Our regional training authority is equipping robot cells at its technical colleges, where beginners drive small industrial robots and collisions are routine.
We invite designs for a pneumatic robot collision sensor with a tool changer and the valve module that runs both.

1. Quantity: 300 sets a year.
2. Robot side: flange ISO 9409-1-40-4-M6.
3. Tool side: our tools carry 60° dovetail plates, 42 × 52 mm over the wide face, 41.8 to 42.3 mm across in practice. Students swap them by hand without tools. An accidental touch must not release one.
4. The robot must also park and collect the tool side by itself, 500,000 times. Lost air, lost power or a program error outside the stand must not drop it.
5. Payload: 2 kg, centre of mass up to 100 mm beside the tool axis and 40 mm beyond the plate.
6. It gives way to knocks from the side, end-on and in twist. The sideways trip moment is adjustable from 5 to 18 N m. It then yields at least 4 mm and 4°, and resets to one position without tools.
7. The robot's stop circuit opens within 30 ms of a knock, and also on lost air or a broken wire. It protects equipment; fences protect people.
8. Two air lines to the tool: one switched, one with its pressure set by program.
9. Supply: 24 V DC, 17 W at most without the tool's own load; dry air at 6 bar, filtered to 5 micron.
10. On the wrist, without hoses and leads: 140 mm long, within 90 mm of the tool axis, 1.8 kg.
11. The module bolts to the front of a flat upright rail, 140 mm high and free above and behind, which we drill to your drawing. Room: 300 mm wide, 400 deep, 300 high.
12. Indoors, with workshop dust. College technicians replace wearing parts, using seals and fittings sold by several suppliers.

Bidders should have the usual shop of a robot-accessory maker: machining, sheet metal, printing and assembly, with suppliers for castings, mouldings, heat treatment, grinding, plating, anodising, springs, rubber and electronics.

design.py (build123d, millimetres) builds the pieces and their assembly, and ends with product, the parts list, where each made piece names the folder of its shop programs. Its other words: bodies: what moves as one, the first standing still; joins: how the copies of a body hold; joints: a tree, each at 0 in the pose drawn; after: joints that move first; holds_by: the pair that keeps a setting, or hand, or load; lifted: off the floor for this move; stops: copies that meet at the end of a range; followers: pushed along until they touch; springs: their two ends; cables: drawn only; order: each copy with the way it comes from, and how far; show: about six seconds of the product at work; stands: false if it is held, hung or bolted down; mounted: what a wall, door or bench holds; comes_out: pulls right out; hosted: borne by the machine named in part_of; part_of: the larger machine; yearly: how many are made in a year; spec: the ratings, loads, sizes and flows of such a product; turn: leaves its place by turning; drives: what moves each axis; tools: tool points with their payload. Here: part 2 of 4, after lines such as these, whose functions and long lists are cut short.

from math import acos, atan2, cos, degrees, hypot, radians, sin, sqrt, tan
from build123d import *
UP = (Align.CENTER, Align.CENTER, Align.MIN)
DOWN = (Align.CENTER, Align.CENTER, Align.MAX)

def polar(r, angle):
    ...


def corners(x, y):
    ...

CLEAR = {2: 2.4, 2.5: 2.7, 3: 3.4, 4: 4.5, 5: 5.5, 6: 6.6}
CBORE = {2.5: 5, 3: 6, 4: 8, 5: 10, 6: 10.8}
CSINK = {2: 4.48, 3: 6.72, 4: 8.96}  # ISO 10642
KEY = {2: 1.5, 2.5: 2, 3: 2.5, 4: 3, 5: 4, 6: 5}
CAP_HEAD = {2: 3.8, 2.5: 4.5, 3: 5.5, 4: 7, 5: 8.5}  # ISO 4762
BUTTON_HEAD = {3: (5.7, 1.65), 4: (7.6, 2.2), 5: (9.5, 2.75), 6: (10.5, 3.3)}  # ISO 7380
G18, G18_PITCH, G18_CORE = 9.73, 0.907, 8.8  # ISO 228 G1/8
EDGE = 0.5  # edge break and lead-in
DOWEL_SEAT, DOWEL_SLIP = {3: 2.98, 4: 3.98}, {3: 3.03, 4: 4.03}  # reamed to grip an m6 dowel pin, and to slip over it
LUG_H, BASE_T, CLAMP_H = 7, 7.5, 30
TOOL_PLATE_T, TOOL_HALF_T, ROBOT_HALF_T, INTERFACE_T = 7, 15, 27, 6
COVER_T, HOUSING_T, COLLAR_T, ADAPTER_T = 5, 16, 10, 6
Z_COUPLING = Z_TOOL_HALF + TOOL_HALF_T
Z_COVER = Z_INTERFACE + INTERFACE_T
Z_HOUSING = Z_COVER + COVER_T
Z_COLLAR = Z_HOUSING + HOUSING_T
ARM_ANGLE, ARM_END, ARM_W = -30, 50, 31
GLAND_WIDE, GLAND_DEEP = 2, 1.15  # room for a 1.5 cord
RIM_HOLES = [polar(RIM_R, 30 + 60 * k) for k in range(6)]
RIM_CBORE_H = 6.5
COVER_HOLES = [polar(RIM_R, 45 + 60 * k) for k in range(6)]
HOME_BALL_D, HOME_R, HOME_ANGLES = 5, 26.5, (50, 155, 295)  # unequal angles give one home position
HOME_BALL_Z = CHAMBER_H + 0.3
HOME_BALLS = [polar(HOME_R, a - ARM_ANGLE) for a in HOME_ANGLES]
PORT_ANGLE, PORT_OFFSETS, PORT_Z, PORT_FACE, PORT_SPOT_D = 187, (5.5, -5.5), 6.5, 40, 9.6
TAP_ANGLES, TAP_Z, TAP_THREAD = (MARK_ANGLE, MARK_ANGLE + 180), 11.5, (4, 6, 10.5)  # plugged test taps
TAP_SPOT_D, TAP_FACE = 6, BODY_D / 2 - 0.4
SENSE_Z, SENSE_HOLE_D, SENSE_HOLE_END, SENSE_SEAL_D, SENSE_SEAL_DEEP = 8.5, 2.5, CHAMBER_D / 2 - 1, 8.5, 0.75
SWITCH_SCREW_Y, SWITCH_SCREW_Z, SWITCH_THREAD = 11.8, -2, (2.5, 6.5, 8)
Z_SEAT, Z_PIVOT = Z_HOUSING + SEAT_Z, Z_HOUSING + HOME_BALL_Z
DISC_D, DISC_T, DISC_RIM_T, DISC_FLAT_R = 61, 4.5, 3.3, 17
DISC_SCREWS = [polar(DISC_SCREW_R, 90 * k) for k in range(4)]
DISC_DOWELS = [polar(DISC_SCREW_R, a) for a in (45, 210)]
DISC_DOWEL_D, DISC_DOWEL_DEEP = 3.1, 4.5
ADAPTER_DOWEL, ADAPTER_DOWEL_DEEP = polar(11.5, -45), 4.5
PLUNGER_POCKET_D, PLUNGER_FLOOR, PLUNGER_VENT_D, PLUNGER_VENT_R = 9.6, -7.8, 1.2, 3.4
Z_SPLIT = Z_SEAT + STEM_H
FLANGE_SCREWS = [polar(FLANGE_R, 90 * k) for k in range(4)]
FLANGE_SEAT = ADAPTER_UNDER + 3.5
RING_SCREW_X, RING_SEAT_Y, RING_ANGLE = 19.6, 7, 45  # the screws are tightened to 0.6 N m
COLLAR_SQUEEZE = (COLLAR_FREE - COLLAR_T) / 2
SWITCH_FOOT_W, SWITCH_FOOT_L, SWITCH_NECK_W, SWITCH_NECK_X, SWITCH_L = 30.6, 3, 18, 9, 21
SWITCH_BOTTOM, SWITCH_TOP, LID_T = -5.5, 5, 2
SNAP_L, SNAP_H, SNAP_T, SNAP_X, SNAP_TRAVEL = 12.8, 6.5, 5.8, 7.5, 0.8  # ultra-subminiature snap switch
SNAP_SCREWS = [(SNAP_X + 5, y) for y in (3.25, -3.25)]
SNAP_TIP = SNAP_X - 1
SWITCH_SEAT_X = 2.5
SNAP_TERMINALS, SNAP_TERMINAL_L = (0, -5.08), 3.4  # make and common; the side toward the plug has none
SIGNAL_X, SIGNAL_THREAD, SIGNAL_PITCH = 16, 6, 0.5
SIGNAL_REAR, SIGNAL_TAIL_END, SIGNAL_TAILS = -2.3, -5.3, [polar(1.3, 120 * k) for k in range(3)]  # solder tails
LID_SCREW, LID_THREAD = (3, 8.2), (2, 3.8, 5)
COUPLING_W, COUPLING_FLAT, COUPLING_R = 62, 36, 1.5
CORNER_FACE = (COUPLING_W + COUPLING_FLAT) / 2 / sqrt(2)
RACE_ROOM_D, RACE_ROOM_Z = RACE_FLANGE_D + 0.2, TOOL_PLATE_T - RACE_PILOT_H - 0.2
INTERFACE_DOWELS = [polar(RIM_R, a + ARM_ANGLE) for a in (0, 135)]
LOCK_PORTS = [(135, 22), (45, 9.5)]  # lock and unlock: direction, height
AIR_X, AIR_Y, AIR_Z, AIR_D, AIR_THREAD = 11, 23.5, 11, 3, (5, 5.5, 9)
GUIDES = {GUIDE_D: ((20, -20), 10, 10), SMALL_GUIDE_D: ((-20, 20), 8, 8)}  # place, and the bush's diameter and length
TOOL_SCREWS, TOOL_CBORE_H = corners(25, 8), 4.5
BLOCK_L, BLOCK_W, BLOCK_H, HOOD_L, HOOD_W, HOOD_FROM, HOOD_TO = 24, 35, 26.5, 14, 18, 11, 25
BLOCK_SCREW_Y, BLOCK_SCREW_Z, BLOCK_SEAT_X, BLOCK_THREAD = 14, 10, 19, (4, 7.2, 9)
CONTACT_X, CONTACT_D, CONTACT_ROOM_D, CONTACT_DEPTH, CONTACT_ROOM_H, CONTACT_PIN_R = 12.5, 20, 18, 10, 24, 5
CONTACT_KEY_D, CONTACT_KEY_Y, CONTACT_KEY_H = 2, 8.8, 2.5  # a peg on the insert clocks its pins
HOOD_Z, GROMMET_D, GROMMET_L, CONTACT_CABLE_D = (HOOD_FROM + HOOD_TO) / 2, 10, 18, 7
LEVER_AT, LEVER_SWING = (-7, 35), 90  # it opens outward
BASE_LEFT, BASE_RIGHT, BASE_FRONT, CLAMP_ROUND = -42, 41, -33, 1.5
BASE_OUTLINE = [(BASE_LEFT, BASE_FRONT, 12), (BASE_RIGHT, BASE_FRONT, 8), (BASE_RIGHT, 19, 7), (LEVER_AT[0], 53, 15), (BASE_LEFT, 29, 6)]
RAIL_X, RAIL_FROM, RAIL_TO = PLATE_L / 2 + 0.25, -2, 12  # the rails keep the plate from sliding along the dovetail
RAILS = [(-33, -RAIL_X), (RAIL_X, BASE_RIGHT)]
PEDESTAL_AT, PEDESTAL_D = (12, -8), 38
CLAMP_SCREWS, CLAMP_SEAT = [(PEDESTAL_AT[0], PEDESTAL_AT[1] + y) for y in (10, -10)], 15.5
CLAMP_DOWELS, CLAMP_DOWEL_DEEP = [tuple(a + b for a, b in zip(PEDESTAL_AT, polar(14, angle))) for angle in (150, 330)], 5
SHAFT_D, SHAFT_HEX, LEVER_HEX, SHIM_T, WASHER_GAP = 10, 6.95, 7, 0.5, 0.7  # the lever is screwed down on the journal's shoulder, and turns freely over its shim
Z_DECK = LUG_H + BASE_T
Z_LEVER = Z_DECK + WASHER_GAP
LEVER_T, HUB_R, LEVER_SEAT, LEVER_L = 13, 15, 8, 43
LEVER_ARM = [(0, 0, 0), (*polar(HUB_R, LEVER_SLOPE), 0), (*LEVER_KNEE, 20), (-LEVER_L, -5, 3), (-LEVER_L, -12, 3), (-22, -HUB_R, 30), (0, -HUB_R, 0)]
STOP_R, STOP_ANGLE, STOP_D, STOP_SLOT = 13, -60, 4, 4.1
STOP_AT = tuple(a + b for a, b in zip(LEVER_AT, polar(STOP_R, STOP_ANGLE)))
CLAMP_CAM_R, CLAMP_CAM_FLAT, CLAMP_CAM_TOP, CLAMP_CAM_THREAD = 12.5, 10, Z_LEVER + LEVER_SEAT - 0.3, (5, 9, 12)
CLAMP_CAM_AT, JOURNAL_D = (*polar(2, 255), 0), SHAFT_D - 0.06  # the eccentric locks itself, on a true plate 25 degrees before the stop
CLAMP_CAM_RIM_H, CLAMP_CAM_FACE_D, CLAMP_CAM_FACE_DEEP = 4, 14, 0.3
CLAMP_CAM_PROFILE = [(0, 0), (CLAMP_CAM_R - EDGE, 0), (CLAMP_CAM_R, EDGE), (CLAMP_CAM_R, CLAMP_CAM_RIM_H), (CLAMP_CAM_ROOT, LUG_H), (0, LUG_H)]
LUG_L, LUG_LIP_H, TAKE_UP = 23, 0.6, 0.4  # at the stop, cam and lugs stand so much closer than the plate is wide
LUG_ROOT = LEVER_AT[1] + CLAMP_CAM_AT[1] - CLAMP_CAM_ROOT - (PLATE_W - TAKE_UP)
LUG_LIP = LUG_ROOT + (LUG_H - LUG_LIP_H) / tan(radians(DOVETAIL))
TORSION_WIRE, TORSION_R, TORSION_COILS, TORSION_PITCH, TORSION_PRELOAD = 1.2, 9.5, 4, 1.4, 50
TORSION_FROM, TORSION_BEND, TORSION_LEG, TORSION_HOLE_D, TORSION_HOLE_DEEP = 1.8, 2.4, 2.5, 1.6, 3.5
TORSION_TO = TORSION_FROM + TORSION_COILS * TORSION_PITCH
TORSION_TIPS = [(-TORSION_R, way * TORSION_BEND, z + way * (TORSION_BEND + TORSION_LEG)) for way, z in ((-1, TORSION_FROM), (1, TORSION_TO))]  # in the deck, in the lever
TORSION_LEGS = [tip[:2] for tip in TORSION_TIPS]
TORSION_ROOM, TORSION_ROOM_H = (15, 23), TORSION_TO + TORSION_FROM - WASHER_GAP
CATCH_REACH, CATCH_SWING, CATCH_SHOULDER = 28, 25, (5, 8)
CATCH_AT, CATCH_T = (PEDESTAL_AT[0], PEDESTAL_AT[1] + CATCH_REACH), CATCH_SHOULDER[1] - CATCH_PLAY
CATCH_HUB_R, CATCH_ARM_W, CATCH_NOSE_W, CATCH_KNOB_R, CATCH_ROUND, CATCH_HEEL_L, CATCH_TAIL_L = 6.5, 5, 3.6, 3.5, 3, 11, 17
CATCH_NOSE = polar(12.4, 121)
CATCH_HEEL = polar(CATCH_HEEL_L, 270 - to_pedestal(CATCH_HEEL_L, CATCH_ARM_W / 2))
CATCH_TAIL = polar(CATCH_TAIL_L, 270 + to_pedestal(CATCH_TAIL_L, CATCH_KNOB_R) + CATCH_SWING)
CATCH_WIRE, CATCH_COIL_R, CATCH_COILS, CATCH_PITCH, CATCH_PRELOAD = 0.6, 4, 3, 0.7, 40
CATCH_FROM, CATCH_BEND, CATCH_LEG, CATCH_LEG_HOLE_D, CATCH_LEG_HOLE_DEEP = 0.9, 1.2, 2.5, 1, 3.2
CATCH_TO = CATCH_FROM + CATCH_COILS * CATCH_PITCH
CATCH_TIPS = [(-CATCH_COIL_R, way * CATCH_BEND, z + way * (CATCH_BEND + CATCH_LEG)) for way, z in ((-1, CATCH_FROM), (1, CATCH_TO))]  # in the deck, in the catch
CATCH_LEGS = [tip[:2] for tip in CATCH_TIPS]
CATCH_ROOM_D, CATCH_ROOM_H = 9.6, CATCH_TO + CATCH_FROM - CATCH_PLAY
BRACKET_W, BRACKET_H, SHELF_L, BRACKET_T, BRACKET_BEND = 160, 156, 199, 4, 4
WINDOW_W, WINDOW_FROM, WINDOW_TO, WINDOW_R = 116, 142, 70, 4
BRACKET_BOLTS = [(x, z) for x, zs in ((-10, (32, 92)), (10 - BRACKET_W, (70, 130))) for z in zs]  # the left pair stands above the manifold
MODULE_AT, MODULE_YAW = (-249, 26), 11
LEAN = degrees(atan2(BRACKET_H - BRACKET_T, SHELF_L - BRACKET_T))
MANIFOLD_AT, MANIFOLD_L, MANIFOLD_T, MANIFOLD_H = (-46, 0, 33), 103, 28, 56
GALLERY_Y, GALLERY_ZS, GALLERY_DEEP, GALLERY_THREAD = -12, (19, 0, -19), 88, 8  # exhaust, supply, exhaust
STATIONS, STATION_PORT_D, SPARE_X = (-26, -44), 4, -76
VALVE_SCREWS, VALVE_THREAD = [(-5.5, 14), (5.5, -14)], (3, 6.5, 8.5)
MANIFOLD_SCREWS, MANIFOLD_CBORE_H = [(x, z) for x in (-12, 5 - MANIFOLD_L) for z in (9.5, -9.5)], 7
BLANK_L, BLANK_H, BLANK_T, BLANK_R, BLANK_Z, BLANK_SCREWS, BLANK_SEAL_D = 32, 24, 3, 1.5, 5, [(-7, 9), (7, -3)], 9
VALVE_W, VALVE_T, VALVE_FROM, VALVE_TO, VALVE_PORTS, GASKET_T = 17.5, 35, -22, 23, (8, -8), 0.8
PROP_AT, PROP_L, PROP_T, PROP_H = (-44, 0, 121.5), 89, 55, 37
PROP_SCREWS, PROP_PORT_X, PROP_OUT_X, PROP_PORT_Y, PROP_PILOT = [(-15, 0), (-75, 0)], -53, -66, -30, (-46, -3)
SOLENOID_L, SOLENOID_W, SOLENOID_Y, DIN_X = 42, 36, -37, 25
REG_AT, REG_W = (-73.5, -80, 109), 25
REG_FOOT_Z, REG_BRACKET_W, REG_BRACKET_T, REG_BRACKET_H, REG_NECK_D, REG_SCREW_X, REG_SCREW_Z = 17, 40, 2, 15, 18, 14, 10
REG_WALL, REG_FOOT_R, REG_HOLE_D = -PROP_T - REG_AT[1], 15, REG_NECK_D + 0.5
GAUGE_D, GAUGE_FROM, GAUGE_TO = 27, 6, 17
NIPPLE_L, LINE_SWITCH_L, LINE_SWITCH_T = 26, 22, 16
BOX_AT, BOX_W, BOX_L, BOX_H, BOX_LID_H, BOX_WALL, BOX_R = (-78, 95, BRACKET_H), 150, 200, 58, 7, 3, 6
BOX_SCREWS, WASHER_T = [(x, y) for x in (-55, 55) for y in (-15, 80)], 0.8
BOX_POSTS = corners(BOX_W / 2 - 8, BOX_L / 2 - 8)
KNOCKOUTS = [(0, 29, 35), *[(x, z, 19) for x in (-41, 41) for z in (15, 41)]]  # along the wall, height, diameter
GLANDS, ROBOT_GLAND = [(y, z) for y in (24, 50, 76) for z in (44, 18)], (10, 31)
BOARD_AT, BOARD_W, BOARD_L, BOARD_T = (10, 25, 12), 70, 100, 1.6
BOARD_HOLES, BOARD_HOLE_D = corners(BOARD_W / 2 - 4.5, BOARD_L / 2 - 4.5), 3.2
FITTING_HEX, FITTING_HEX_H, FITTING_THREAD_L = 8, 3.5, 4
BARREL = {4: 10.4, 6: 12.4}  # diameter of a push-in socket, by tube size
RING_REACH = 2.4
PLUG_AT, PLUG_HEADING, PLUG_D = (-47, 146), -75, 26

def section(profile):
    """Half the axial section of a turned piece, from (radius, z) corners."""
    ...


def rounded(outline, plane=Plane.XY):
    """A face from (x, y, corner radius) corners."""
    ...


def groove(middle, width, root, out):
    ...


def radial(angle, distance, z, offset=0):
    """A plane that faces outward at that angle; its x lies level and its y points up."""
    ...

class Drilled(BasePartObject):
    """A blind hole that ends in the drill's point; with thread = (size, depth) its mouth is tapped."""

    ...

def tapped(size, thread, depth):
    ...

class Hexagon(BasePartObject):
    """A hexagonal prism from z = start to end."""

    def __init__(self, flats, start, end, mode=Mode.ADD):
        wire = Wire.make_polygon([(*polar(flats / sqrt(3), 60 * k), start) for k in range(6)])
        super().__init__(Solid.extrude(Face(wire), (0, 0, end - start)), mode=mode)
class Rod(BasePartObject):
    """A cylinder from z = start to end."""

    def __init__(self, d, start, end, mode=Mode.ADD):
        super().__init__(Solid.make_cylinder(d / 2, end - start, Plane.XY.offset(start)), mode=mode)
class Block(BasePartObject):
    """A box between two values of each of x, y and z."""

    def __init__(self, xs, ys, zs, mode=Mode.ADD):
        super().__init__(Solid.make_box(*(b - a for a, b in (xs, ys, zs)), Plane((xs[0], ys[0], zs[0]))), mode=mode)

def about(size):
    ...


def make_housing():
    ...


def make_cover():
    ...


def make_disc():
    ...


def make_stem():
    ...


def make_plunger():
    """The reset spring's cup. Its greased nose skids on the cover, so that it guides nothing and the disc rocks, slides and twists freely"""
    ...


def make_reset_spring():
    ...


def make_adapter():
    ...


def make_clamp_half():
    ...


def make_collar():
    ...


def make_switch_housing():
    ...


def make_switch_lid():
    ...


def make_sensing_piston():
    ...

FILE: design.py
def block_notches():
    with BuildSketch() as notches:
        for side in (1, -1):
            SlotCenterPoint((side * BLOCK_W / 2, BLOCK_SCREW_Z), (side * BLOCK_SCREW_Y, BLOCK_SCREW_Z), CBORE[4])
    return notches.sketch


def make_contact_block():
    """x = 0 on the face that lies against the robot half."""
    with BuildPart() as part:
        Block((0, BLOCK_L), about(BLOCK_W), (0, BLOCK_H))
        Block((BLOCK_L, BLOCK_L + HOOD_L), about(HOOD_W), (HOOD_FROM, HOOD_TO))
        with Locations((CONTACT_X, 0)):
            Rod(CONTACT_D, 0, CONTACT_DEPTH, Mode.SUBTRACT)
            Rod(CONTACT_ROOM_D, 0, CONTACT_ROOM_H, Mode.SUBTRACT)
        with Locations((CONTACT_X, CONTACT_KEY_Y)):
            Rod(CONTACT_KEY_D, CONTACT_DEPTH, CONTACT_DEPTH + CONTACT_KEY_H, Mode.SUBTRACT)
        with Locations(radial(0, 0, HOOD_Z)):
            Rod(GROMMET_D, CONTACT_X, BLOCK_L + HOOD_L, Mode.SUBTRACT)
        with Locations(*[radial(0, 0, BLOCK_SCREW_Z, y) for y in (BLOCK_SCREW_Y, -BLOCK_SCREW_Y)]):
            Hole(CLEAR[4] / 2)
        with BuildSketch(Plane.YZ.offset(BLOCK_L)):
            add(block_notches())
        extrude(amount=BLOCK_SEAT_X - BLOCK_L, mode=Mode.SUBTRACT)
    return part.part


def make_tool_plate():
    with BuildPart() as part:
        with BuildSketch():
            RectangleRounded(COUPLING_W, COUPLING_W, COUPLING_R)
        extrude(amount=TOOL_PLATE_T)
        Rod(RACE_ROOM_D, RACE_ROOM_Z, TOOL_PLATE_T, Mode.SUBTRACT)
        with Locations(*TOOL_SCREWS):
            Hole(4 / 2)
        with Locations(*CLAMP_SCREWS):
            Hole(5 / 2)
        with Locations(*CLAMP_DOWELS):
            Hole(DOWEL_SLIP[4] / 2)
    return part.part


# ================================================================ quick-release clamp
def make_clamp_base():
    with BuildPart() as part:
        extrude(rounded(BASE_OUTLINE), Z_DECK)
        fillet(part.edges().filter_by(Plane.XY), CLAMP_ROUND)
        # the underside is cleared round two lugs and two side rails
        with BuildSketch():
            add(rounded(BASE_OUTLINE))
            with Locations((BASE_LEFT + LUG_L / 2, (BASE_FRONT + LUG_LIP) / 2), (BASE_RIGHT - LUG_L / 2, (BASE_FRONT + LUG_LIP) / 2)):
                Rectangle(LUG_L, LUG_LIP - BASE_FRONT, mode=Mode.SUBTRACT)
            for left, right in RAILS:
                with Locations((left, RAIL_FROM)):
                    Rectangle(right - left, RAIL_TO - RAIL_FROM, align=Align.MIN, mode=Mode.SUBTRACT)
        extrude(amount=LUG_H, mode=Mode.SUBTRACT)
        with BuildSketch(Plane.YZ):
            Polygon((LUG_LIP, LUG_LIP_H), (LUG_LIP, LUG_H), (LUG_ROOT, LUG_H), align=None)
        extrude(amount=-BASE_LEFT, both=True, mode=Mode.SUBTRACT)
        with Locations(PEDESTAL_AT):
            Rod(PEDESTAL_D, Z_DECK, CLAMP_H)
        with Locations(*CLAMP_SCREWS):
            Rod(CBORE[5], 0, CLAMP_SEAT, Mode.SUBTRACT)
            Hole(CLEAR[5] / 2)
        with Locations(LEVER_AT):
            Hole(SHAFT_D / 2)
        with Locations(STOP_AT):
            Hole(DOWEL_SEAT[STOP_D] / 2)
        with Locations(CATCH_AT):
            Hole(4 / 2)
        with Locations(Location((*LEVER_AT, Z_DECK)) * Location(TORSION_LEGS[0])):
            Drilled(TORSION_HOLE_D, TORSION_HOLE_DEEP)
        with Locations(Location((*CATCH_AT, Z_DECK)) * Location(CATCH_LEGS[0])):
            Drilled(CATCH_LEG_HOLE_D, CATCH_LEG_HOLE_DEEP)
        with Locations(*[(*p, CLAMP_H) for p in CLAMP_DOWELS]):
            Drilled(DOWEL_SEAT[4], CLAMP_DOWEL_DEEP + 1)
    return part.part


def lever_outline():
    with BuildSketch() as outline:
        Circle(HUB_R)
        add(rounded(LEVER_ARM))
    return outline.sketch


def lever_notch():
    """Room for the stop pin, whose ends set the swing."""
    with BuildSketch() as notch:
        SlotArc(Edge.make_circle(STOP_R, start_angle=STOP_ANGLE, end_angle=STOP_ANGLE + LEVER_SWING), STOP_SLOT)
        SlotArc(Edge.make_circle(STOP_R + STOP_D, start_angle=STOP_ANGLE, end_angle=STOP_ANGLE + LEVER_SWING), STOP_SLOT)
        with PolarLocations(STOP_R + STOP_D / 2, 2, STOP_ANGLE, LEVER_SWING, endpoint=True):
            Rectangle(STOP_D, STOP_SLOT)
    return notch.sketch


def make_clamp_lever():
    with BuildPart() as part:
        extrude(lever_outline(), LEVER_T)
        fillet(part.edges().filter_by(Plane.XY), CLAMP_ROUND)
        extrude(lever_notch(), LEVER_T, mode=Mode.SUBTRACT)
        Rod(CBORE[6], LEVER_SEAT, LEVER_T, Mode.SUBTRACT)
        Hexagon(LEVER_HEX, 0, LEVER_T, Mode.SUBTRACT)
        # room for the spring and its leg
        revolve(groove(TORSION_ROOM_H / 2, TORSION_ROOM_H, *(d / 2 for d in TORSION_ROOM)), Axis.Z, mode=Mode.SUBTRACT)
        with Locations(Plane((*TORSION_LEGS[1], TORSION_ROOM_H), z_dir=(0, 0, -1))):
            Drilled(TORSION_HOLE_D, TORSION_HOLE_DEEP)
    return part.part


def make_torsion_spring(wire, r, start, stop, tips):
    """Left-handed coils, which the opening lever or catch winds tighter, with an upright leg at each end."""
    half = wire / 2 + 0.05
    with BuildPart() as part:
        Rod(2 * (r + half), start - half, stop + half)
        Hole(r - half)
        for (x, y, tip), z in zip(tips, (start, stop)):
            with BuildLine() as leg:
                bend = TangentArc((x, 0, z), (x, y, z + y), tangent=(0, y, 0))
                Line(bend @ 1, (x, y, tip))
            with BuildSketch(Plane((x, 0, z), z_dir=(0, y, 0))):
                Circle(wire / 2)
            sweep(path=leg.wire())
    return part.part


def make_lever_spring():
    return make_torsion_spring(TORSION_WIRE, TORSION_R, TORSION_FROM, TORSION_TO, TORSION_TIPS)


def make_catch_spring():
    return make_torsion_spring(CATCH_WIRE, CATCH_COIL_R, CATCH_FROM, CATCH_TO, CATCH_TIPS)


def catch_outline():
    with BuildSketch() as outline:
        Circle(CATCH_HUB_R)
        for tip, width in ((CATCH_NOSE, CATCH_NOSE_W), (CATCH_HEEL, CATCH_ARM_W), (CATCH_TAIL, CATCH_ARM_W)):
            SlotCenterPoint(Vector(tip) / 2, tip, width)
        with Locations(CATCH_TAIL):
            Circle(CATCH_KNOB_R)
        roots = [v for v in outline.vertices() if abs(hypot(v.X, v.Y) - CATCH_HUB_R) < 0.01]
        necks = [v for v in outline.vertices() if abs(hypot(v.X - CATCH_TAIL[0], v.Y - CATCH_TAIL[1]) - CATCH_KNOB_R) < 0.01]
        fillet([*roots, *ShapeList(necks).sort_by_distance((0, 0, 0))[:2]], CATCH_ROUND)
    return outline.sketch


def make_safety_catch():
    with BuildPart() as part:
        extrude(catch_outline(), CATCH_T)
        Hole(CATCH_SHOULDER[0] / 2)
        # room for the spring and its leg
        Rod(CATCH_ROOM_D, 0, CATCH_ROOM_H, Mode.SUBTRACT)
        with Locations(Plane((*CATCH_LEGS[1], CATCH_ROOM_H), z_dir=(0, 0, -1))):
            Drilled(CATCH_LEG_HOLE_D, CATCH_LEG_HOLE_DEEP)
    return part.part


def make_clamp_cam():
    with BuildPart() as part:
        revolve(section(CLAMP_CAM_PROFILE).moved(Location(CLAMP_CAM_AT)), Axis(CLAMP_CAM_AT, (0, 0, 1)))
        with Locations(CLAMP_CAM_AT):
            Rod(CLAMP_CAM_FACE_D, 0, CLAMP_CAM_FACE_DEEP, Mode.SUBTRACT)
        # with the lever open, the flat lets the dovetail plate out
        Block((CLAMP_CAM_FLAT, CLAMP_CAM_R), about(2 * CLAMP_CAM_R), (0, LUG_H), Mode.SUBTRACT)
        Rod(JOURNAL_D, LUG_H, Z_LEVER)
        Hexagon(SHAFT_HEX, Z_LEVER, CLAMP_CAM_TOP)
        with Locations((0, 0, CLAMP_CAM_TOP)):
            tapped(*CLAMP_CAM_THREAD)
    return part.part


# ================================================================ valve module
def front(x, y, z):
    """A plane that faces the front of the module: its x runs right and its y up."""
    return Plane((x, y, z), x_dir=(1, 0, 0), z_dir=(0, -1, 0))


def make_module_bracket():
    with BuildPart() as part:
        extrude(rounded([(0, 0, 0), (BRACKET_T, 0, 0), (BRACKET_T, BRACKET_H - BRACKET_T, BRACKET_BEND), (SHELF_L, BRACKET_H - BRACKET_T, 0), (SHELF_L, BRACKET_H, 0),
                         (0, BRACKET_H, BRACKET_BEND + BRACKET_T)], Plane.YZ), BRACKET_W, dir=(-1, 0, 0))
        # one window runs through the bend
        with BuildSketch(front(-BRACKET_W / 2, 0, WINDOW_FROM)):
            RectangleRounded(WINDOW_W, 40, WINDOW_R, align=(Align.CENTER, Align.MIN))
        extrude(amount=-BRACKET_T - BRACKET_BEND, mode=Mode.SUBTRACT)
        with BuildSketch(Plane((-BRACKET_W / 2, WINDOW_TO, BRACKET_H))):
            RectangleRounded(WINDOW_W, 2 * WINDOW_TO, WINDOW_R, align=(Align.CENTER, Align.MAX))
        extrude(amount=-BRACKET_T - BRACKET_BEND, mode=Mode.SUBTRACT)
        with Locations(*[front(MANIFOLD_AT[0] + x, 0, MANIFOLD_AT[2] + z) for x, z in MANIFOLD_SCREWS]):
            Hole(4 / 2, BRACKET_T)
        # sunk from behind, so that the bracket lies flat on its host
        with Locations(*[Plane((PROP_AT[0] + x, BRACKET_T, PROP_AT[2] + z), z_dir=(0, 1, 0)) for x, z in PROP_SCREWS]):
            CounterSinkHole(CLEAR[4] / 2, CSINK[4] / 2, BRACKET_T, 90)
        with Locations(*[front(x, 0, z) for x, z in BRACKET_BOLTS]):
            Hole(CLEAR[5] / 2, BRACKET_T)
        with Locations(*[(BOX_AT[0] + x, BOX_AT[1] + y, BRACKET_H) for x, y in BOX_SCREWS]):
            Hole(4 / 2, BRACKET_T)
    return part.part


def make_manifold():
    """0 at the middle of the right rear edge."""
    with BuildPart() as part:
        Block((-MANIFOLD_L, 0), (-MANIFOLD_T, 0), about(MANIFOLD_H))
        with Locations(*[Plane((0, GALLERY_Y, z), z_dir=(1, 0, 0)) for z in GALLERY_ZS]):
            Drilled(G18_CORE, GALLERY_DEEP, (G18, GALLERY_THREAD))
        with Locations(*[front(x, -MANIFOLD_T, z) for x in STATIONS for z in GALLERY_ZS], front(SPARE_X, -MANIFOLD_T, 0)):
            Hole(STATION_PORT_D / 2, MANIFOLD_T + GALLERY_Y)
        with Locations(*[front(s + x, -MANIFOLD_T, z) for s in STATIONS for x, z in VALVE_SCREWS], *[front(SPARE_X + x, -MANIFOLD_T, z) for x, z in BLANK_SCREWS]):
            tapped(*VALVE_THREAD)
        with Locations(*[front(x, -MANIFOLD_T, z) for x, z in MANIFOLD_SCREWS]):
            CounterBoreHole(CLEAR[4] / 2, CBORE[4] / 2, MANIFOLD_CBORE_H)
    return part.part


def make_blanking_plate():
    """Shuts the spare station; 0 over its port."""
    with BuildPart() as part:
        with BuildSketch():
            with Locations((0, BLANK_Z)):
                RectangleRounded(BLANK_L, BLANK_H, BLANK_R)
        extrude(amount=BLANK_T)
        Rod(BLANK_SEAL_D, 0, GLAND_DEEP, Mode.SUBTRACT)
        with Locations(*BLANK_SCREWS):
            Hole(CLEAR[3] / 2)
    return part.part


def regulator_foot(end):
    return rounded([(-REG_BRACKET_W / 2, end, 0), (-REG_BRACKET_W / 2, REG_FOOT_R, 0), (-REG_FOOT_R + 2, -REG_FOOT_R, 12), (REG_FOOT_R - 2, -REG_FOOT_R, 12),
                    (REG_BRACKET_W / 2, REG_FOOT_R, 0), (REG_BRACKET_W / 2, end, 0)])


def make_regulator_bracket():
    """0 on the regulator's axis, under the foot."""
    t = REG_BRACKET_T
    with BuildPart() as part:
        extrude(rounded([(-REG_FOOT_R, 0, 0), (REG_WALL, 0, 2 * t), (REG_WALL, REG_BRACKET_H, 0), (REG_WALL - t, REG_BRACKET_H, 0), (REG_WALL - t, t, t),
                         (-REG_FOOT_R, t, 0)], Plane.YZ), REG_BRACKET_W / 2, both=True)
        extrude(regulator_foot(REG_WALL), REG_BRACKET_H, dir=(0, 0, 1), mode=Mode.INTERSECT)
        Hole(REG_HOLE_D / 2)
        with Locations(*[front(x, REG_WALL, REG_SCREW_Z) for x in (REG_SCREW_X, -REG_SCREW_X)]):
            Hole(CLEAR[3] / 2)
    return part.part


def make_relay_board():
    with BuildPart() as part:
        Box(BOARD_W, BOARD_L, BOARD_T, align=UP)
        with Locations(*BOARD_HOLES):
            Hole(BOARD_HOLE_D / 2)
    return part.part


# ================================================================ bought: fasteners and seals
def make_cap_screw(d, length):
    with BuildPart() as part:
        Rod(CAP_HEAD[d], 0, d)
        chamfer(part.edges().sort_by(Axis.Z)[-1], d / 10)
        Rod(d, -length, 0)
        Hexagon(KEY[d], 0.45 * d, d, Mode.SUBTRACT)
    return part.part


def make_button_screw(d, length):
    head, high = BUTTON_HEAD[d]
    with BuildPart() as part:
        with BuildSketch(Plane.XZ):
            with BuildLine():
                Polyline((0.25 * head, high), (0, high), (0, -length), (0.4 * d, -length), (d / 2, 0.1 * d - length), (d / 2, 0), (head / 2, 0), (head / 2, 0.15 * high))
                RadiusArc((0.25 * head, high), (head / 2, 0.15 * high), head * 0.6)
            make_face()
        revolve(axis=Axis.Z)
        Hexagon(KEY[d] * 0.8, 0.4 * high, high, Mode.SUBTRACT)
    return part.part


def make_countersunk_screw(d, length):
    with BuildPart() as part:
        revolve(section([(0, 0), (0, -length), (d / 2, -length), (d / 2, (d - CSINK[d]) / 2), (CSINK[d] / 2, 0)]), Axis.Z)
        Hexagon(KEY[d] * 0.8, -0.45 * d, 0, Mode.SUBTRACT)
    return part.part


def make_pan_screw(d, length, head, high):
    with BuildPart() as part:
        Rod(head, 0, high)
        fillet(part.edges().sort_by(Axis.Z)[-1], high / 2)
        Rod(d, -length, 0)
        for turn in (0, 90):
            with Locations(Location((0, 0, high), (0, 0, turn))):
                Box(head / 2, d / 5, high / 2, align=DOWN, mode=Mode.SUBTRACT)
    return part.part


def make_set_screw(d, length):
    with BuildPart() as part:
        Rod(d, -length, 0)
        Hexagon(d / 2, -0.39 * length, 0, Mode.SUBTRACT)
    return part.part


def make_dowel(d, length):
    with BuildPart() as part:
        Rod(d, 0, length)
        chamfer(part.edges().filter_by(GeomType.CIRCLE), d / 10)
    return part.part


def make_ball(d):
    with BuildPart() as part:
        Sphere(d / 2)
    return part.part


def make_shoulder_screw(d, length):
    """z = 0 where the shoulder meets its M4 thread."""
    with BuildPart() as part:
        Rod(8, length, length + 4)
        chamfer(part.edges().sort_by(Axis.Z)[-1], 0.4)
        Rod(d - 0.04, 0, length)
        Rod(4, -5, 0)
        Hexagon(2.5, length + 1.5, length + 4, Mode.SUBTRACT)
    return part.part


def make_guide_bush(d):
    """DIN 179 form A; z = 0 at its mouth."""
    _, outside, length = GUIDES[d]
    with BuildPart() as part:
        Rod(outside + 0.02, -length, 0)
        chamfer(part.edges().sort_by(Axis.Z)[0], 0.7)
        Hole(d / 2)
        fillet(part.edges().group_by(Axis.Z)[-1].sort_by(SortBy.RADIUS)[0], 1)
    return part.part


def make_o_ring(bore, cord):
    with BuildPart() as part:
        Torus((bore + cord) / 2, cord / 2)
    return part.part


def make_bush(outside, bore, length):
    with BuildPart() as part:
        Rod(outside, 0, length)
        Hole(bore / 2)
    return part.part


# ================================================================ bought: air fittings (z = 0 on the port's face)
def make_fitting_base(thread=5, flats=FITTING_HEX, high=FITTING_HEX_H, length=FITTING_THREAD_L, bore=2.5):
    with BuildPart() as part:
        Hexagon(flats, 0, high)
        Rod(thread, -length, 0)
        Hole(bore / 2)
    return part.part


def make_port_plug(high):
    with BuildPart() as part:
        Rod(FITTING_HEX * 1.12, 0, high)
        chamfer(part.edges().sort_by(Axis.Z)[-1], 0.8)
        Hexagon(FITTING_HEX, 0, high, Mode.INTERSECT)
        Rod(5, -FITTING_THREAD_L, 0)
    return part.part


def socket_profile(d, reach):
    """A push-in socket along z, from the knee to its mouth."""
    return [(0, 0), (d / 2 - 1.5, 0), (d / 2 - 1.5, reach - 12), (d / 2, reach - 10), (d / 2, reach), (0, reach)]


def make_elbow(tube, knee, reach, with_ring=False):
    """The socket points along +x."""
    d = BARREL[tube]
    with BuildPart() as part:
        revolve(section(socket_profile(d, reach)).moved(Location((0, 0, knee), (0, 90, 0))), Axis((0, 0, knee), (1, 0, 0)))
        Rod(d - 3.4, FITTING_HEX_H, knee)
        with Locations((0, 0, knee)):
            Sphere(d / 2 - 1.3)
        Rod(2.5, 0, knee + 1.5, Mode.SUBTRACT)
        with Locations(Plane((0, 0, knee), z_dir=(1, 0, 0))):
            if with_ring:
                Rod(tube + 3, reach, reach + 1)
                Rod(d, reach + 1, reach + RING_REACH)
            Rod(2, 0, reach, Mode.SUBTRACT)
            Rod(tube + 0.1, reach - 11, reach + RING_REACH, Mode.SUBTRACT)
    return part.part


def make_release_ring(tube, size=None):
    with BuildPart() as part:
        Rod(tube + 3, 0, 1)
        Rod(BARREL[size or tube] - 0.4, 1, RING_REACH)
        Hole(tube / 2 + 0.05)
    return part.part


TEE_STEM, TEE_REACH = 19, 17


def make_branch_tee():
    """Two 6 mm sockets along x on a stem."""
    with BuildPart() as part:
        Rod(9, 5, TEE_STEM)
        with Locations(*[Plane((0, 0, TEE_STEM), z_dir=(x, 0, 0)) for x in (1, -1)]):
            Rod(BARREL[6] - 1.5, 0, 4)
            Rod(BARREL[6], 4, TEE_REACH)
            Rod(4.5, 0, TEE_REACH, Mode.SUBTRACT)
            Rod(6.1, 4, TEE_REACH, Mode.SUBTRACT)
        Rod(4, 0, TEE_STEM, Mode.SUBTRACT)
    return part.part


UNION_REACH = 20
UNION_WAYS = [(0, 0, 1), (0, 0, -1), (1, 0, 0)]


def make_union_tee():
    with BuildPart() as part:
        Block((-12, 0), about(4), about(6))
        with Locations(*[Plane((0, 0, 0), z_dir=way) for way in UNION_WAYS]):
            Rod(BARREL[6], 7, UNION_REACH)
        with Locations(Plane.XY):
            Rod(10, -7, 7)
        with Locations(Plane.YZ):
            Rod(9, 0, 7)
            Rod(2.5, 0, UNION_REACH, Mode.SUBTRACT)
        Rod(3, -UNION_REACH, UNION_REACH, Mode.SUBTRACT)
        with Locations(*[Plane((0, 0, 0), z_dir=way) for way in UNION_WAYS]):
            Rod(4.1, UNION_REACH - 11, UNION_REACH, Mode.SUBTRACT)
    return part.part


def make_straight_fitting(tube, length):
    with BuildPart() as part:
        Hexagon(tube + 4, 0, 5)
        Rod(tube + 4, 5, length)
        Rod(5, -FITTING_THREAD_L, 0)
        Hole(2.5 / 2)
        Rod(tube + 0.1, length - 10, length, Mode.SUBTRACT)
    return part.part


def make_nipple():
    with BuildPart() as part:
        Hexagon(7, 0, NIPPLE_L)
        Rod(5, -FITTING_THREAD_L, NIPPLE_L + FITTING_THREAD_L)
        Hole(2.5 / 2)
    return part.part


def make_silencer():
    with BuildPart() as part:
        Hexagon(14, 0, 4.5)
        Rod(12, 4.5, 6.5)
        Rod(G18, -6, 0)
        Rod(6, -6, 5, Mode.SUBTRACT)
    return part.part

# ================================================================ bought: valves, regulator, switches (axes as the module's)
def make_valve_body():
    with BuildPart() as part:
        Block(about(VALVE_W), (-VALVE_T, -GASKET_T), (VALVE_FROM, VALVE_TO))
        chamfer(part.edges().filter_by(Axis.Z), EDGE)
        with Locations((0, -VALVE_T / 2)):
            Rod(5, VALVE_FROM + 1, VALVE_TO - 1, Mode.SUBTRACT)
        with Locations(*[front(0, -VALVE_T / 2, z) for z in GALLERY_ZS]):
            Hole(3.5 / 2, VALVE_T / 2)
        with Locations(*[front(0, -VALVE_T, z) for z in VALVE_PORTS]):
            Drilled(3.5, VALVE_T / 2, (5, 5.5))
        with Locations(*[front(x, -VALVE_T, z) for x, z in VALVE_SCREWS]):
            CounterBoreHole(CLEAR[3] / 2, 5.6 / 2, 5.5)
    return part.part


def make_valve_gasket():
    with BuildPart() as part:
        Block(about(VALVE_W - 1), (-GASKET_T, 0), (VALVE_FROM - 0.5, VALVE_TO))
        with Locations(*[front(x, 0, z) for x, z in VALVE_SCREWS], *[front(0, 0, z) for z in GALLERY_ZS]):
            Hole(4 / 2)
    return part.part


def make_valve_cap():
    with BuildPart() as part:
        Block(about(VALVE_W), (-VALVE_T, -GASKET_T), (VALVE_TO, VALVE_TO + 2.5))
    return part.part


PILOT_FROM, COIL_FROM, LEAD_Y, LEAD_Z, OVERRIDE_Z = -40, -62, -30, -70, -33


def make_valve_solenoid():
    with BuildPart() as part:
        Block(about(VALVE_W - 1), (1 - VALVE_T, -6), (PILOT_FROM, VALVE_FROM))
        Block(about(VALVE_W - 2), (-2 - VALVE_T, -9), (COIL_FROM, PILOT_FROM - 3))
        chamfer(part.edges().filter_by(Axis.Z), 1)
        Block(about(VALVE_W - 4), (3 - VALVE_T, -11), (PILOT_FROM - 3, PILOT_FROM))
        Block(about(11), (LEAD_Y - 5, LEAD_Y + 6), (LEAD_Z, COIL_FROM))
    return part.part


def make_override_button():
    with BuildPart() as part:
        Rod(5, 0, 1.5)
        fillet(part.edges().sort_by(Axis.Z)[-1], 0.6)
    return part.part


PROP_FRONT_SCREWS = [(REG_AT[0] - PROP_AT[0] + x, REG_AT[2] + REG_FOOT_Z + REG_SCREW_Z - PROP_AT[2]) for x in (REG_SCREW_X, -REG_SCREW_X)]
PROP_PORTS = [Plane((PROP_PORT_X, PROP_PORT_Y, PROP_H / 2), x_dir=(-1, 0, 0), z_dir=(0, 0, 1)),
              Plane((PROP_OUT_X, PROP_PORT_Y, -PROP_H / 2), x_dir=(-1, 0, 0), z_dir=(0, 0, -1)),
              Plane((-PROP_L, *PROP_PILOT), x_dir=(0, 1, 0), z_dir=(-1, 0, 0))]  # supply, outlet, enabling pilot


def make_proportional_valve():
    with BuildPart() as part:
        Block((-PROP_L, 0), (-PROP_T, 0), about(PROP_H))
        chamfer(part.edges(), 0.8)
        with Locations(*PROP_PORTS):
            Drilled(4.2, PROP_H / 2, (5, 5.5))
        with Locations(Plane((PROP_OUT_X - 2, PROP_PORT_Y, 0), z_dir=(1, 0, 0))):
            Rod(6, 0, PROP_PORT_X - PROP_OUT_X + 4, Mode.SUBTRACT)
        with Locations(*[Plane((x, 0, z), z_dir=(0, 1, 0)) for x, z in PROP_SCREWS]):
            tapped(4, 8, 10)
        with Locations(*[front(x, -PROP_T, z) for x, z in PROP_FRONT_SCREWS]):
            tapped(3, 8, 9.5)
    return part.part


def make_proportional_solenoid():
    with BuildPart() as part:
        Block((0, SOLENOID_L), about(SOLENOID_W), about(SOLENOID_W))
        chamfer(part.edges().filter_by(Axis.X), 1.2)
        with Locations(Plane.YZ.offset(SOLENOID_L)):
            Rod(28, 0, 11)
            chamfer(part.edges().sort_by(Axis.X)[-1], 1)
            with Locations(*corners(13.5, 13.5)):
                Rod(5.5, 0, 3)
                Hexagon(2.5, 1.2, 3, Mode.SUBTRACT)
    return part.part


DIN_SOCKET_H, DIN_H, DIN_W, DIN_GLAND_Z, DIN_GLAND_END = 6, 31, 30, 20, 46  # EN 175301-803 form A
DIN_SCREW_SEAT = 5.5


def make_din_socket():
    with BuildPart() as part:
        with BuildSketch():
            RectangleRounded(25, 25, 2)
        extrude(amount=DIN_SOCKET_H)
    return part.part


def make_din_plug():
    with BuildPart() as part:
        with BuildSketch():
            RectangleRounded(DIN_W + 3, DIN_W - 2, 2.5)
        extrude(amount=DIN_H)
        with Locations(*[(-2, y, z) for y in about(DIN_W - 2) for z in range(8, 24, 3)]):
            Box(22, 1.2, 1.2, mode=Mode.SUBTRACT)
        with Locations(Plane((0, 0, DIN_GLAND_Z), x_dir=(0, 1, 0), z_dir=(1, 0, 0))):
            Rod(20, DIN_W / 2, 23)
            Hexagon(20, 23, 39)
            Rod(16, 39, DIN_GLAND_END)
            Rod(4.2, 25, DIN_GLAND_END, Mode.SUBTRACT)
    return part.part


def make_din_cover():
    with BuildPart() as part:
        with BuildSketch():
            with Locations((1.5, 0)):
                RectangleRounded(DIN_W + 10, DIN_W, 4)
        extrude(amount=8)
        fillet(part.edges().group_by(Axis.Z)[-1], 2)
        Block((-14, 14), about(DIN_W - 7), (0, 6), Mode.SUBTRACT)
        # boss of the centre screw
        Rod(9, 0, 6)
        Rod(CBORE[3], DIN_SCREW_SEAT, 8, Mode.SUBTRACT)
        Hole(CLEAR[3] / 2)
    return part.part


def make_regulator_body():
    with BuildPart() as part:
        Block(about(REG_W), about(REG_W), (-11, 11))
        chamfer(part.edges().filter_by(Axis.Z), 3)
        with Locations(*[radial(a, REG_W / 2, 0) for a in (0, 180, 270)]):
            Drilled(3, REG_W / 2 - 2, (5, 5.5))
        Rod(8, -5, 5, Mode.SUBTRACT)
    return part.part


def make_regulator_knob():
    with BuildPart() as part:
        revolve(section([(0, 11), (12.5, 11), (12.5, REG_FOOT_Z), (REG_NECK_D / 2, REG_FOOT_Z), (REG_NECK_D / 2, 25), (7.5, 25), (7.5, 26), (8.9, 26), (8.2, 44), (7.2, 45), (0, 45)]), Axis.Z)
        with PolarLocations(9.6, 10):
            Rod(3, 28, 45, Mode.SUBTRACT)
    return part.part


def make_panel_nut():
    with BuildPart() as part:
        Hexagon(24, 0, 4.5)
        Hole(REG_NECK_D / 2)
    return part.part


def make_gauge_case():
    with BuildPart() as part:
        Rod(GAUGE_D, GAUGE_FROM, GAUGE_TO)
        fillet(part.edges().filter_by(GeomType.CIRCLE), 0.6)
        Hexagon(10, 0, GAUGE_FROM)
        Rod(5, -FITTING_THREAD_L, 0)
        Rod(GAUGE_D - 2, GAUGE_TO - 4, GAUGE_TO, Mode.SUBTRACT)
    return part.part


def make_gauge_dial():
    with BuildPart() as part:
        Rod(GAUGE_D - 2, 0, 1)
        with PolarLocations(10, 11, -45, 270, endpoint=True):
            Block(about(3), about(0.7), (0.6, 1), Mode.SUBTRACT)
    return part.part


def make_gauge_pointer():
    with BuildPart() as part:
        with BuildSketch():
            Circle(1.6)
            Polygon((-3, -0.7), (9.5, -0.2), (9.5, 0.2), (-3, 0.7), align=None, rotation=225)
        extrude(amount=0.6)
    return part.part


def make_gauge_lens():
    with BuildPart() as part:
        Rod(GAUGE_D - 2, 0, 1)
    return part.part


def make_line_switch():
    """0 on its right port."""
    with BuildPart() as part:
        Block((-LINE_SWITCH_L, 0), about(LINE_SWITCH_T), (-11, 12))
        chamfer(part.edges().filter_by(Axis.Z), 0.8)
        with Locations(radial(0, 0, 0), radial(180, LINE_SWITCH_L, 0)):
            Drilled(3, LINE_SWITCH_L / 2 + 1, (5, 5.5))
        # window of the setting scale, with its ticks
        Block((-16, -6), (-LINE_SWITCH_T / 2, 1 - LINE_SWITCH_T / 2), (-9, 10), Mode.SUBTRACT)
        with Locations(*[(-8.5, 1 - LINE_SWITCH_T / 2, z) for z in range(-6, 9, 3)]):
            Box(4, 0.6, 0.6, mode=Mode.SUBTRACT)
        with Locations(front(-19, 0, -7), front(-3, 0, 7)):
            Hole(CLEAR[2] / 2)
    return part.part


def make_line_switch_cap():
    with BuildPart() as part:
        Block((-LINE_SWITCH_L, 0), about(LINE_SWITCH_T), (12, 24))
        fillet(part.edges().filter_by(Axis.Z), 1.5)
    return part.part


def make_line_switch_pointer():
    with BuildPart() as part:
        Block((-14.5, -12), (0.3 - LINE_SWITCH_T / 2, 1 - LINE_SWITCH_T / 2), (-9, 10))
    return part.part


# ================================================================ bought: box, plugs and contacts
GLAND_PLACES = [Plane((-BOX_W / 2, y, z), x_dir=(0, 0, 1), z_dir=(-1, 0, 0)) for y, z in GLANDS]
ROBOT_GLAND_PLACE = Plane((ROBOT_GLAND[0], BOX_L / 2, ROBOT_GLAND[1]), x_dir=(1, 0, 0), z_dir=(0, 1, 0))


def make_box():
    with BuildPart() as part:
        with BuildSketch():
            RectangleRounded(BOX_W, BOX_L, BOX_R)
        extrude(amount=BOX_H)
        with BuildSketch(Plane.XY.offset(BOX_WALL)):
            RectangleRounded(BOX_W - 2 * BOX_WALL, BOX_L - 2 * BOX_WALL, BOX_R - BOX_WALL)
        extrude(amount=BOX_H, mode=Mode.SUBTRACT)
        with Locations(*BOX_POSTS):
            Rod(11, BOX_WALL, BOX_H)
            Rod(2.8, BOX_H - 14, BOX_H, Mode.SUBTRACT)
        with Locations(*[(BOARD_AT[0] + x, BOARD_AT[1] + y) for x, y in BOARD_HOLES]):
            Rod(7, BOX_WALL, BOARD_AT[2])
            Rod(2.3, BOX_WALL, BOARD_AT[2], Mode.SUBTRACT)
        with Locations(*BOX_SCREWS):
            Hole(CLEAR[4] / 2, BOX_WALL)
        # sunk panels with knockouts on the front and the right wall
        walls = [front(0, -BOX_L / 2, 0), radial(0, BOX_W / 2, 0)]
        with BuildSketch(*walls):
            with Locations((0, 28)):
                RectangleRounded(106, 51, 9)
        extrude(amount=-0.7, mode=Mode.SUBTRACT)
        with BuildSketch(*walls):
            for x, z, d in KNOCKOUTS:
                with Locations((x, z)):
                    Circle(d / 2)
        extrude(amount=-1.8, mode=Mode.SUBTRACT)
        for places, size in ((GLAND_PLACES, 12), ([ROBOT_GLAND_PLACE], 16)):
            with Locations(*places):
                Rod(size + 6, -7, 0)
                Hole(size / 2, 7)
    return part.part


def make_box_lid():
    with BuildPart() as part:
        with BuildSketch():
            RectangleRounded(BOX_W + 1, BOX_L + 1, BOX_R)
        extrude(amount=BOX_LID_H)
        fillet(part.edges().group_by(Axis.Z)[-1], 1.5)
        chamfer(part.edges().group_by(Axis.Z)[0], 0.8)
        with BuildSketch():
            RectangleRounded(BOX_W - 2 * BOX_WALL, BOX_L - 2 * BOX_WALL, BOX_R - BOX_WALL)
            with Locations(*BOX_POSTS):
                Circle(6.5, mode=Mode.SUBTRACT)
        extrude(amount=BOX_LID_H - BOX_WALL, mode=Mode.SUBTRACT)
        with Locations(*[(*p, BOX_LID_H) for p in BOX_POSTS]):
            CounterBoreHole(2, 4, 3.5)
    return part.part


def make_gland(size, flats, high, bore):
    with BuildPart() as part:
        Rod(flats * 1.12, 5.5, high)
        fillet(part.edges().sort_by(Axis.Z)[-1], 2.4)
        Rod(size, -8, 5.5)
        Hexagon(flats, 0, 3.5)
        Hole(bore / 2)
    return part.part


def make_snap_switch():
    with BuildPart() as part:
        Block((SNAP_X, SNAP_X + SNAP_H), about(SNAP_L), about(SNAP_T))
        Block((SNAP_X, SNAP_X + 1 + SNAP_TRAVEL), about(1.3), about(3), Mode.SUBTRACT)
        with Locations(*SNAP_SCREWS):
            Hole(2.1 / 2)
        with Locations(*[(SNAP_X + SNAP_H, y) for y in SNAP_TERMINALS]):
            Block((0, SNAP_TERMINAL_L), about(0.4), about(0.9))
    return part.part


def make_snap_button():
    with BuildPart() as part:
        Block((SNAP_TIP, SNAP_X + 1), about(1.2), about(2.9))
    return part.part


def make_signal_plug():
    """IEC 61076-2-104, M8, three poles."""
    with BuildPart() as part:
        Rod(SIGNAL_THREAD, SIGNAL_REAR, 0)
        with Locations(*SIGNAL_TAILS):
            Rod(0.8, SIGNAL_TAIL_END, SIGNAL_REAR)
        Hexagon(9, 0, 2)
        Rod(8, 2, 9)
        Rod(6, 3, 9, Mode.SUBTRACT)
        with PolarLocations(1.7, 3):
            Rod(1, 3, 8)
    return part.part


def make_signal_nut():
    with BuildPart() as part:
        Rod(10, 3, 12)
        chamfer(part.edges().filter_by(GeomType.CIRCLE), 0.4)
        with PolarLocations(5.1, 16):
            Rod(0.8, 5, 12, Mode.SUBTRACT)
        Rod(8, 3, 9, Mode.SUBTRACT)
    return part.part


SIGNAL_BOOT_END, SIGNAL_CABLE_D = 33, 4.4


def make_signal_boot():
    with BuildPart() as part:
        revolve(section([(0, 12), (4.6, 12), (4.6, 22), (4, 24), (4, 26), (3, SIGNAL_BOOT_END), (0, SIGNAL_BOOT_END)]), Axis.Z)
        for z in (15, 17.5, 20):
            revolve(groove(z, 0.8, 4.2, 5), Axis.Z, mode=Mode.SUBTRACT)
    return part.part


def make_contact_insert():
    with BuildPart() as part:
        Rod(CONTACT_D - 0.05, 2.5, CONTACT_DEPTH)
        Rod(15.5, 1.5, 2.5)
        with Locations((0, CONTACT_KEY_Y)):
            Rod(CONTACT_KEY_D - 0.1, CONTACT_DEPTH, CONTACT_DEPTH + CONTACT_KEY_H - 0.5)
        with PolarLocations(CONTACT_PIN_R, 4, 45):
            Rod(2, 0.2, CONTACT_DEPTH + 2)
    return part.part


ROBOT_CABLE_D, PLUG_NUT_FROM, PLUG_L = 9, 42, 64


def make_robot_plug():
    """z = 0 where the cable enters."""
    with BuildPart() as part:
        revolve(section([(ROBOT_CABLE_D / 2, 0), (8, 0), (9.5, 1.5), (9.5, 9), (8, 9), (8, 11), (9.5, 11), (12, 24), (12, PLUG_NUT_FROM), (9, PLUG_NUT_FROM), (9, PLUG_L - 1),
                         (0, PLUG_L - 1), (0, 10), (ROBOT_CABLE_D / 2, 10)]), Axis.Z)
        with PolarLocations(13.2, 8):
            Rod(4, 25, PLUG_NUT_FROM - 3, Mode.SUBTRACT)
        for radius, count in ((6, 9), (2.2, 3)):
            with PolarLocations(radius, count):
                Rod(1.6, PLUG_L - 8, PLUG_L, Mode.SUBTRACT)
    return part.part


def make_robot_plug_nut():
    with BuildPart() as part:
        revolve(section([(9, PLUG_NUT_FROM), (12, PLUG_NUT_FROM), (12, PLUG_NUT_FROM + 3), (PLUG_D / 2, PLUG_NUT_FROM + 3), (PLUG_D / 2, PLUG_L - 10), (12.2, PLUG_L - 10),
                         (12.2, PLUG_L - 0.5), (11.7, PLUG_L), (11, PLUG_L), (11, PLUG_L - 10), (9, PLUG_L - 10)]), Axis.Z)
        with PolarLocations(PLUG_D / 2 + 0.1, 24, 7.5):
            Rod(1.2, PLUG_NUT_FROM + 3, PLUG_L - 10, Mode.SUBTRACT)
    return part.part


def make_cable_tie(d):
    with BuildPart() as part:
        Rod(d + 2, -1.8, 1.8)
        Block((d / 2 + 0.5, d / 2 + 5), about(4.5), about(5))
        Hole(d / 2)
    return part.part


# ================================================================ where things stand
def level(z, turn=0):
    return Location((0, 0, z), (0, 0, turn))


def at(points, z, flip=False):
    return [Location((*p, z), (180 * flip, 0, 0)) for p in points]


def on(plane, out=0, turn=0):
    return plane.location * level(out, turn)


SENSOR = level(Z_HOUSING, ARM_ANGLE)
SWITCH = SENSOR * Location((ARM_END, 0, SENSE_Z))
SIGNAL = SWITCH * on(Plane((SIGNAL_X, SWITCH_NECK_W / 2, 0), x_dir=(1, 0, 0), z_dir=(0, 1, 0)))
COUPLING = level(Z_COUPLING)
CONTACTS = COUPLING * Location((COUPLING_W / 2, 0, 0))
LEVER, CATCH = Location((*LEVER_AT, 0)), Location((*CATCH_AT, Z_DECK))
GROUND = Location((*MODULE_AT, 0), (0, 0, MODULE_YAW))
MODULE = GROUND * Location((0, 0, BRACKET_T * sin(radians(LEAN))), (-LEAN, 0, 0))
MANIFOLD = MODULE * Location(MANIFOLD_AT)
VALVES = [MANIFOLD * Location((x, -MANIFOLD_T, 0)) for x in STATIONS]
OVERRIDE = on(front(0, 1 - VALVE_T, OVERRIDE_Z))
BLANK = MANIFOLD * on(front(SPARE_X, -MANIFOLD_T, 0))
GALLERIES = [MANIFOLD * on(Plane((0, GALLERY_Y, z), x_dir=(0, 0, 1), z_dir=(1, 0, 0))) for z in GALLERY_ZS]
PROP = MODULE * Location(PROP_AT)
DIN = PROP * Location((DIN_X, SOLENOID_Y, SOLENOID_W / 2))
REGULATOR = MODULE * Location(REG_AT)
GAUGE = REGULATOR * on(front(0, -REG_W / 2, 0))
LINE_SWITCH = REGULATOR * Location((-REG_W / 2 - NIPPLE_L, 0, 0))
BOX = MODULE * Location(BOX_AT)
BOARD = BOX * Location(BOARD_AT)
UNION = MODULE * Location((-199, -80, 68), (0, 8, 0))
ROBOT_PLUG = on(Plane((*PLUG_AT, PLUG_D / 2), x_dir=(0, 0, 1), z_dir=(*polar(1, PLUG_HEADING), 0)))

# elbows swivel on their bases: sensor, lock, unlock, two tool lines
WRIST_ELBOWS = [SENSOR * on(radial(PORT_ANGLE, PORT_FACE, PORT_Z, PORT_OFFSETS[0]), turn=100),
                *[COUPLING * on(radial(a, CORNER_FACE, z), turn=turn) for (a, z), turn in zip(LOCK_PORTS, (130, 80))],
                *[COUPLING * on(radial(90, COUPLING_W / 2, AIR_Z, x), turn=90) for x in (AIR_X, -AIR_X)]]
# lock, unlock, first tool line, second tool line
SMALL_ELBOWS = [VALVES[0] * on(front(0, -VALVE_T, VALVE_PORTS[0]), turn=140), VALVES[0] * on(front(0, -VALVE_T, VALVE_PORTS[1]), turn=225),
                VALVES[1] * on(front(0, -VALVE_T, VALVE_PORTS[0]), turn=175), PROP * on(PROP_PORTS[1])]
# feed of the regulator, supply of the proportional valve
LARGE_ELBOWS = [VALVES[1] * on(front(0, -VALVE_T, VALVE_PORTS[1]), turn=205), PROP * on(PROP_PORTS[0])]
STRAIGHT_L, PILOT_FITTING_L = 15, 31
REG_INLET = REGULATOR * on(radial(0, REG_W / 2, 0))
SENSOR_OUTLET = LINE_SWITCH * on(radial(180, LINE_SWITCH_L, 0))
PILOT_PORT = PROP * on(PROP_PORTS[2])


def mouth(elbow, size):
    _, knee, reach = size
    return elbow * on(Plane((reach, 0, knee), z_dir=(1, 0, 0)))


TEE_MOUTHS = [GALLERIES[1] * on(Plane((x * TEE_REACH, 0, TEE_STEM), z_dir=(x, 0, 0))) for x in (1, -1)]
UNION_MOUTHS = [UNION * on(Plane((0, 0, 0), z_dir=way), UNION_REACH) for way in UNION_WAYS]
TUBE_TIE = on(Plane((-11, 72, 143), z_dir=(-0.2, 0.6, 0.75)))
CABLE_TIE = on(Plane((4, 74, 153), z_dir=(-0.9, 0.2, 0.4)))

if __name__ == "__main__":
    m3_sunk, m3_button, m4_long = make_countersunk_screw(3, 10), make_button_screw(3, 8), make_cap_screw(4, 25)
    small_dowel, fitting_base, port_plug = make_dowel(3, 8), make_fitting_base(), make_port_plug(5)
    small_ring, large_ring, clamp_half = make_release_ring(4), make_release_ring(6), make_clamp_half()

    def copies(piece, places):
        return [place * piece for place in places]

    assembly = Compound(children=[
        level(Z_SPLIT) * make_adapter(),  # Robot adapter-1
        *copies(make_button_screw(6, 10), at(FLANGE_SCREWS, Z_SPLIT + FLANGE_SEAT, True)),  # Flange screw
        Location((*ADAPTER_DOWEL, Z_SPLIT - ADAPTER_DOWEL_DEEP)) * make_dowel(4, 10),  # Adapter dowel-1
        *copies(clamp_half, [level(Z_SPLIT, RING_ANGLE + a) for a in (0, 180)]),  # Clamp half
        *copies(make_cap_screw(2.5, 12), [level(Z_SPLIT, RING_ANGLE + a) * on(Plane((RING_SCREW_X, RING_SEAT_Y, 0), z_dir=(0, 1, 0))) for a in (0, 180)]),  # Clamp screw
        level(Z_COLLAR - COLLAR_SQUEEZE) * make_collar(),  # Foam collar-1
        level(Z_SEAT) * make_stem(),  # Stem-1
        level(Z_SEAT + GLAND_DEEP / 2) * make_o_ring(30, 1.5),  # Stem O-ring-1
        level(Z_SEAT) * make_disc(),  # Disc-1
        *copies(m3_sunk, at(DISC_SCREWS, Z_SEAT - DISC_T, True)),  # Disc screw
        *copies(small_dowel, at(DISC_DOWELS, Z_SEAT + DISC_DOWEL_DEEP - 8)),  # Disc dowel
        level(Z_PIVOT + PLUNGER_FLOOR) * make_reset_spring(),  # Reset spring-1
        level(Z_PIVOT) * make_plunger(),  # Spring plunger-1
        SENSOR * make_housing(),  # Housing-1
        *copies(make_ball(HOME_BALL_D), [SENSOR * p for p in at(HOME_BALLS, HOME_BALL_Z)]),  # Home ball
        *copies(make_set_screw(4, 4), [SENSOR * on(radial(a, TAP_FACE, TAP_Z)) for a in TAP_ANGLES]),  # Test plug
        SENSOR * on(radial(PORT_ANGLE, PORT_FACE, PORT_Z, PORT_OFFSETS[1])) * make_port_plug(2.5),  # Spare port plug-1
        level(Z_HOUSING + GLAND_DEEP / 2) * make_o_ring(63.5, 1.5),  # Cover O-ring-1
        level(Z_COVER, ARM_ANGLE) * make_cover(),  # Cover-1
        *copies(m3_sunk, [SENSOR * p for p in at(COVER_HOLES, -COVER_T, True)]),  # Cover screw
        *copies(small_dowel, at(INTERFACE_DOWELS, Z_COVER - 4)),  # Cover dowel
        *copies(make_cap_screw(3, 20), [SENSOR * p for p in at(RIM_HOLES, HOUSING_T - RIM_CBORE_H)]),  # Mounting screw
        SWITCH * on(Plane.YZ, -SENSE_SEAL_DEEP / 2) * make_o_ring(6.5, 1),  # Switch O-ring-1
        SWITCH * make_switch_housing(),  # Switch housing-1
        *copies(make_cap_screw(2.5, 8), [SWITCH * on(radial(0, SWITCH_SEAT_X, SWITCH_SCREW_Z, y)) for y in (SWITCH_SCREW_Y, -SWITCH_SCREW_Y)]),  # Switch housing screw
        SWITCH * on(Plane.YZ, -SENSE_SEAL_DEEP) * make_sensing_piston(),  # Sensing piston-1
        SWITCH * on(radial(180, 6 - SNAP_TIP, 0)) * make_set_screw(3, 6),  # Setting screw-1
        SWITCH * make_snap_switch(),  # Snap switch-1
        SWITCH * make_snap_button(),  # Snap switch button-1
        *copies(make_pan_screw(2, 8, 4, 1.6), [SWITCH * p for p in at(SNAP_SCREWS, SNAP_T / 2)]),  # Snap switch screw
        SWITCH * level(SWITCH_TOP) * make_switch_lid(),  # Switch lid-1
        SWITCH * Location((*LID_SCREW, SWITCH_TOP + LID_T)) * make_countersunk_screw(2, 5),  # Switch lid screw-1
        SIGNAL * make_signal_plug(),  # Signal plug-1
        SIGNAL * make_signal_nut(),  # Signal socket nut-1
        SIGNAL * make_signal_boot(),  # Signal socket boot-1
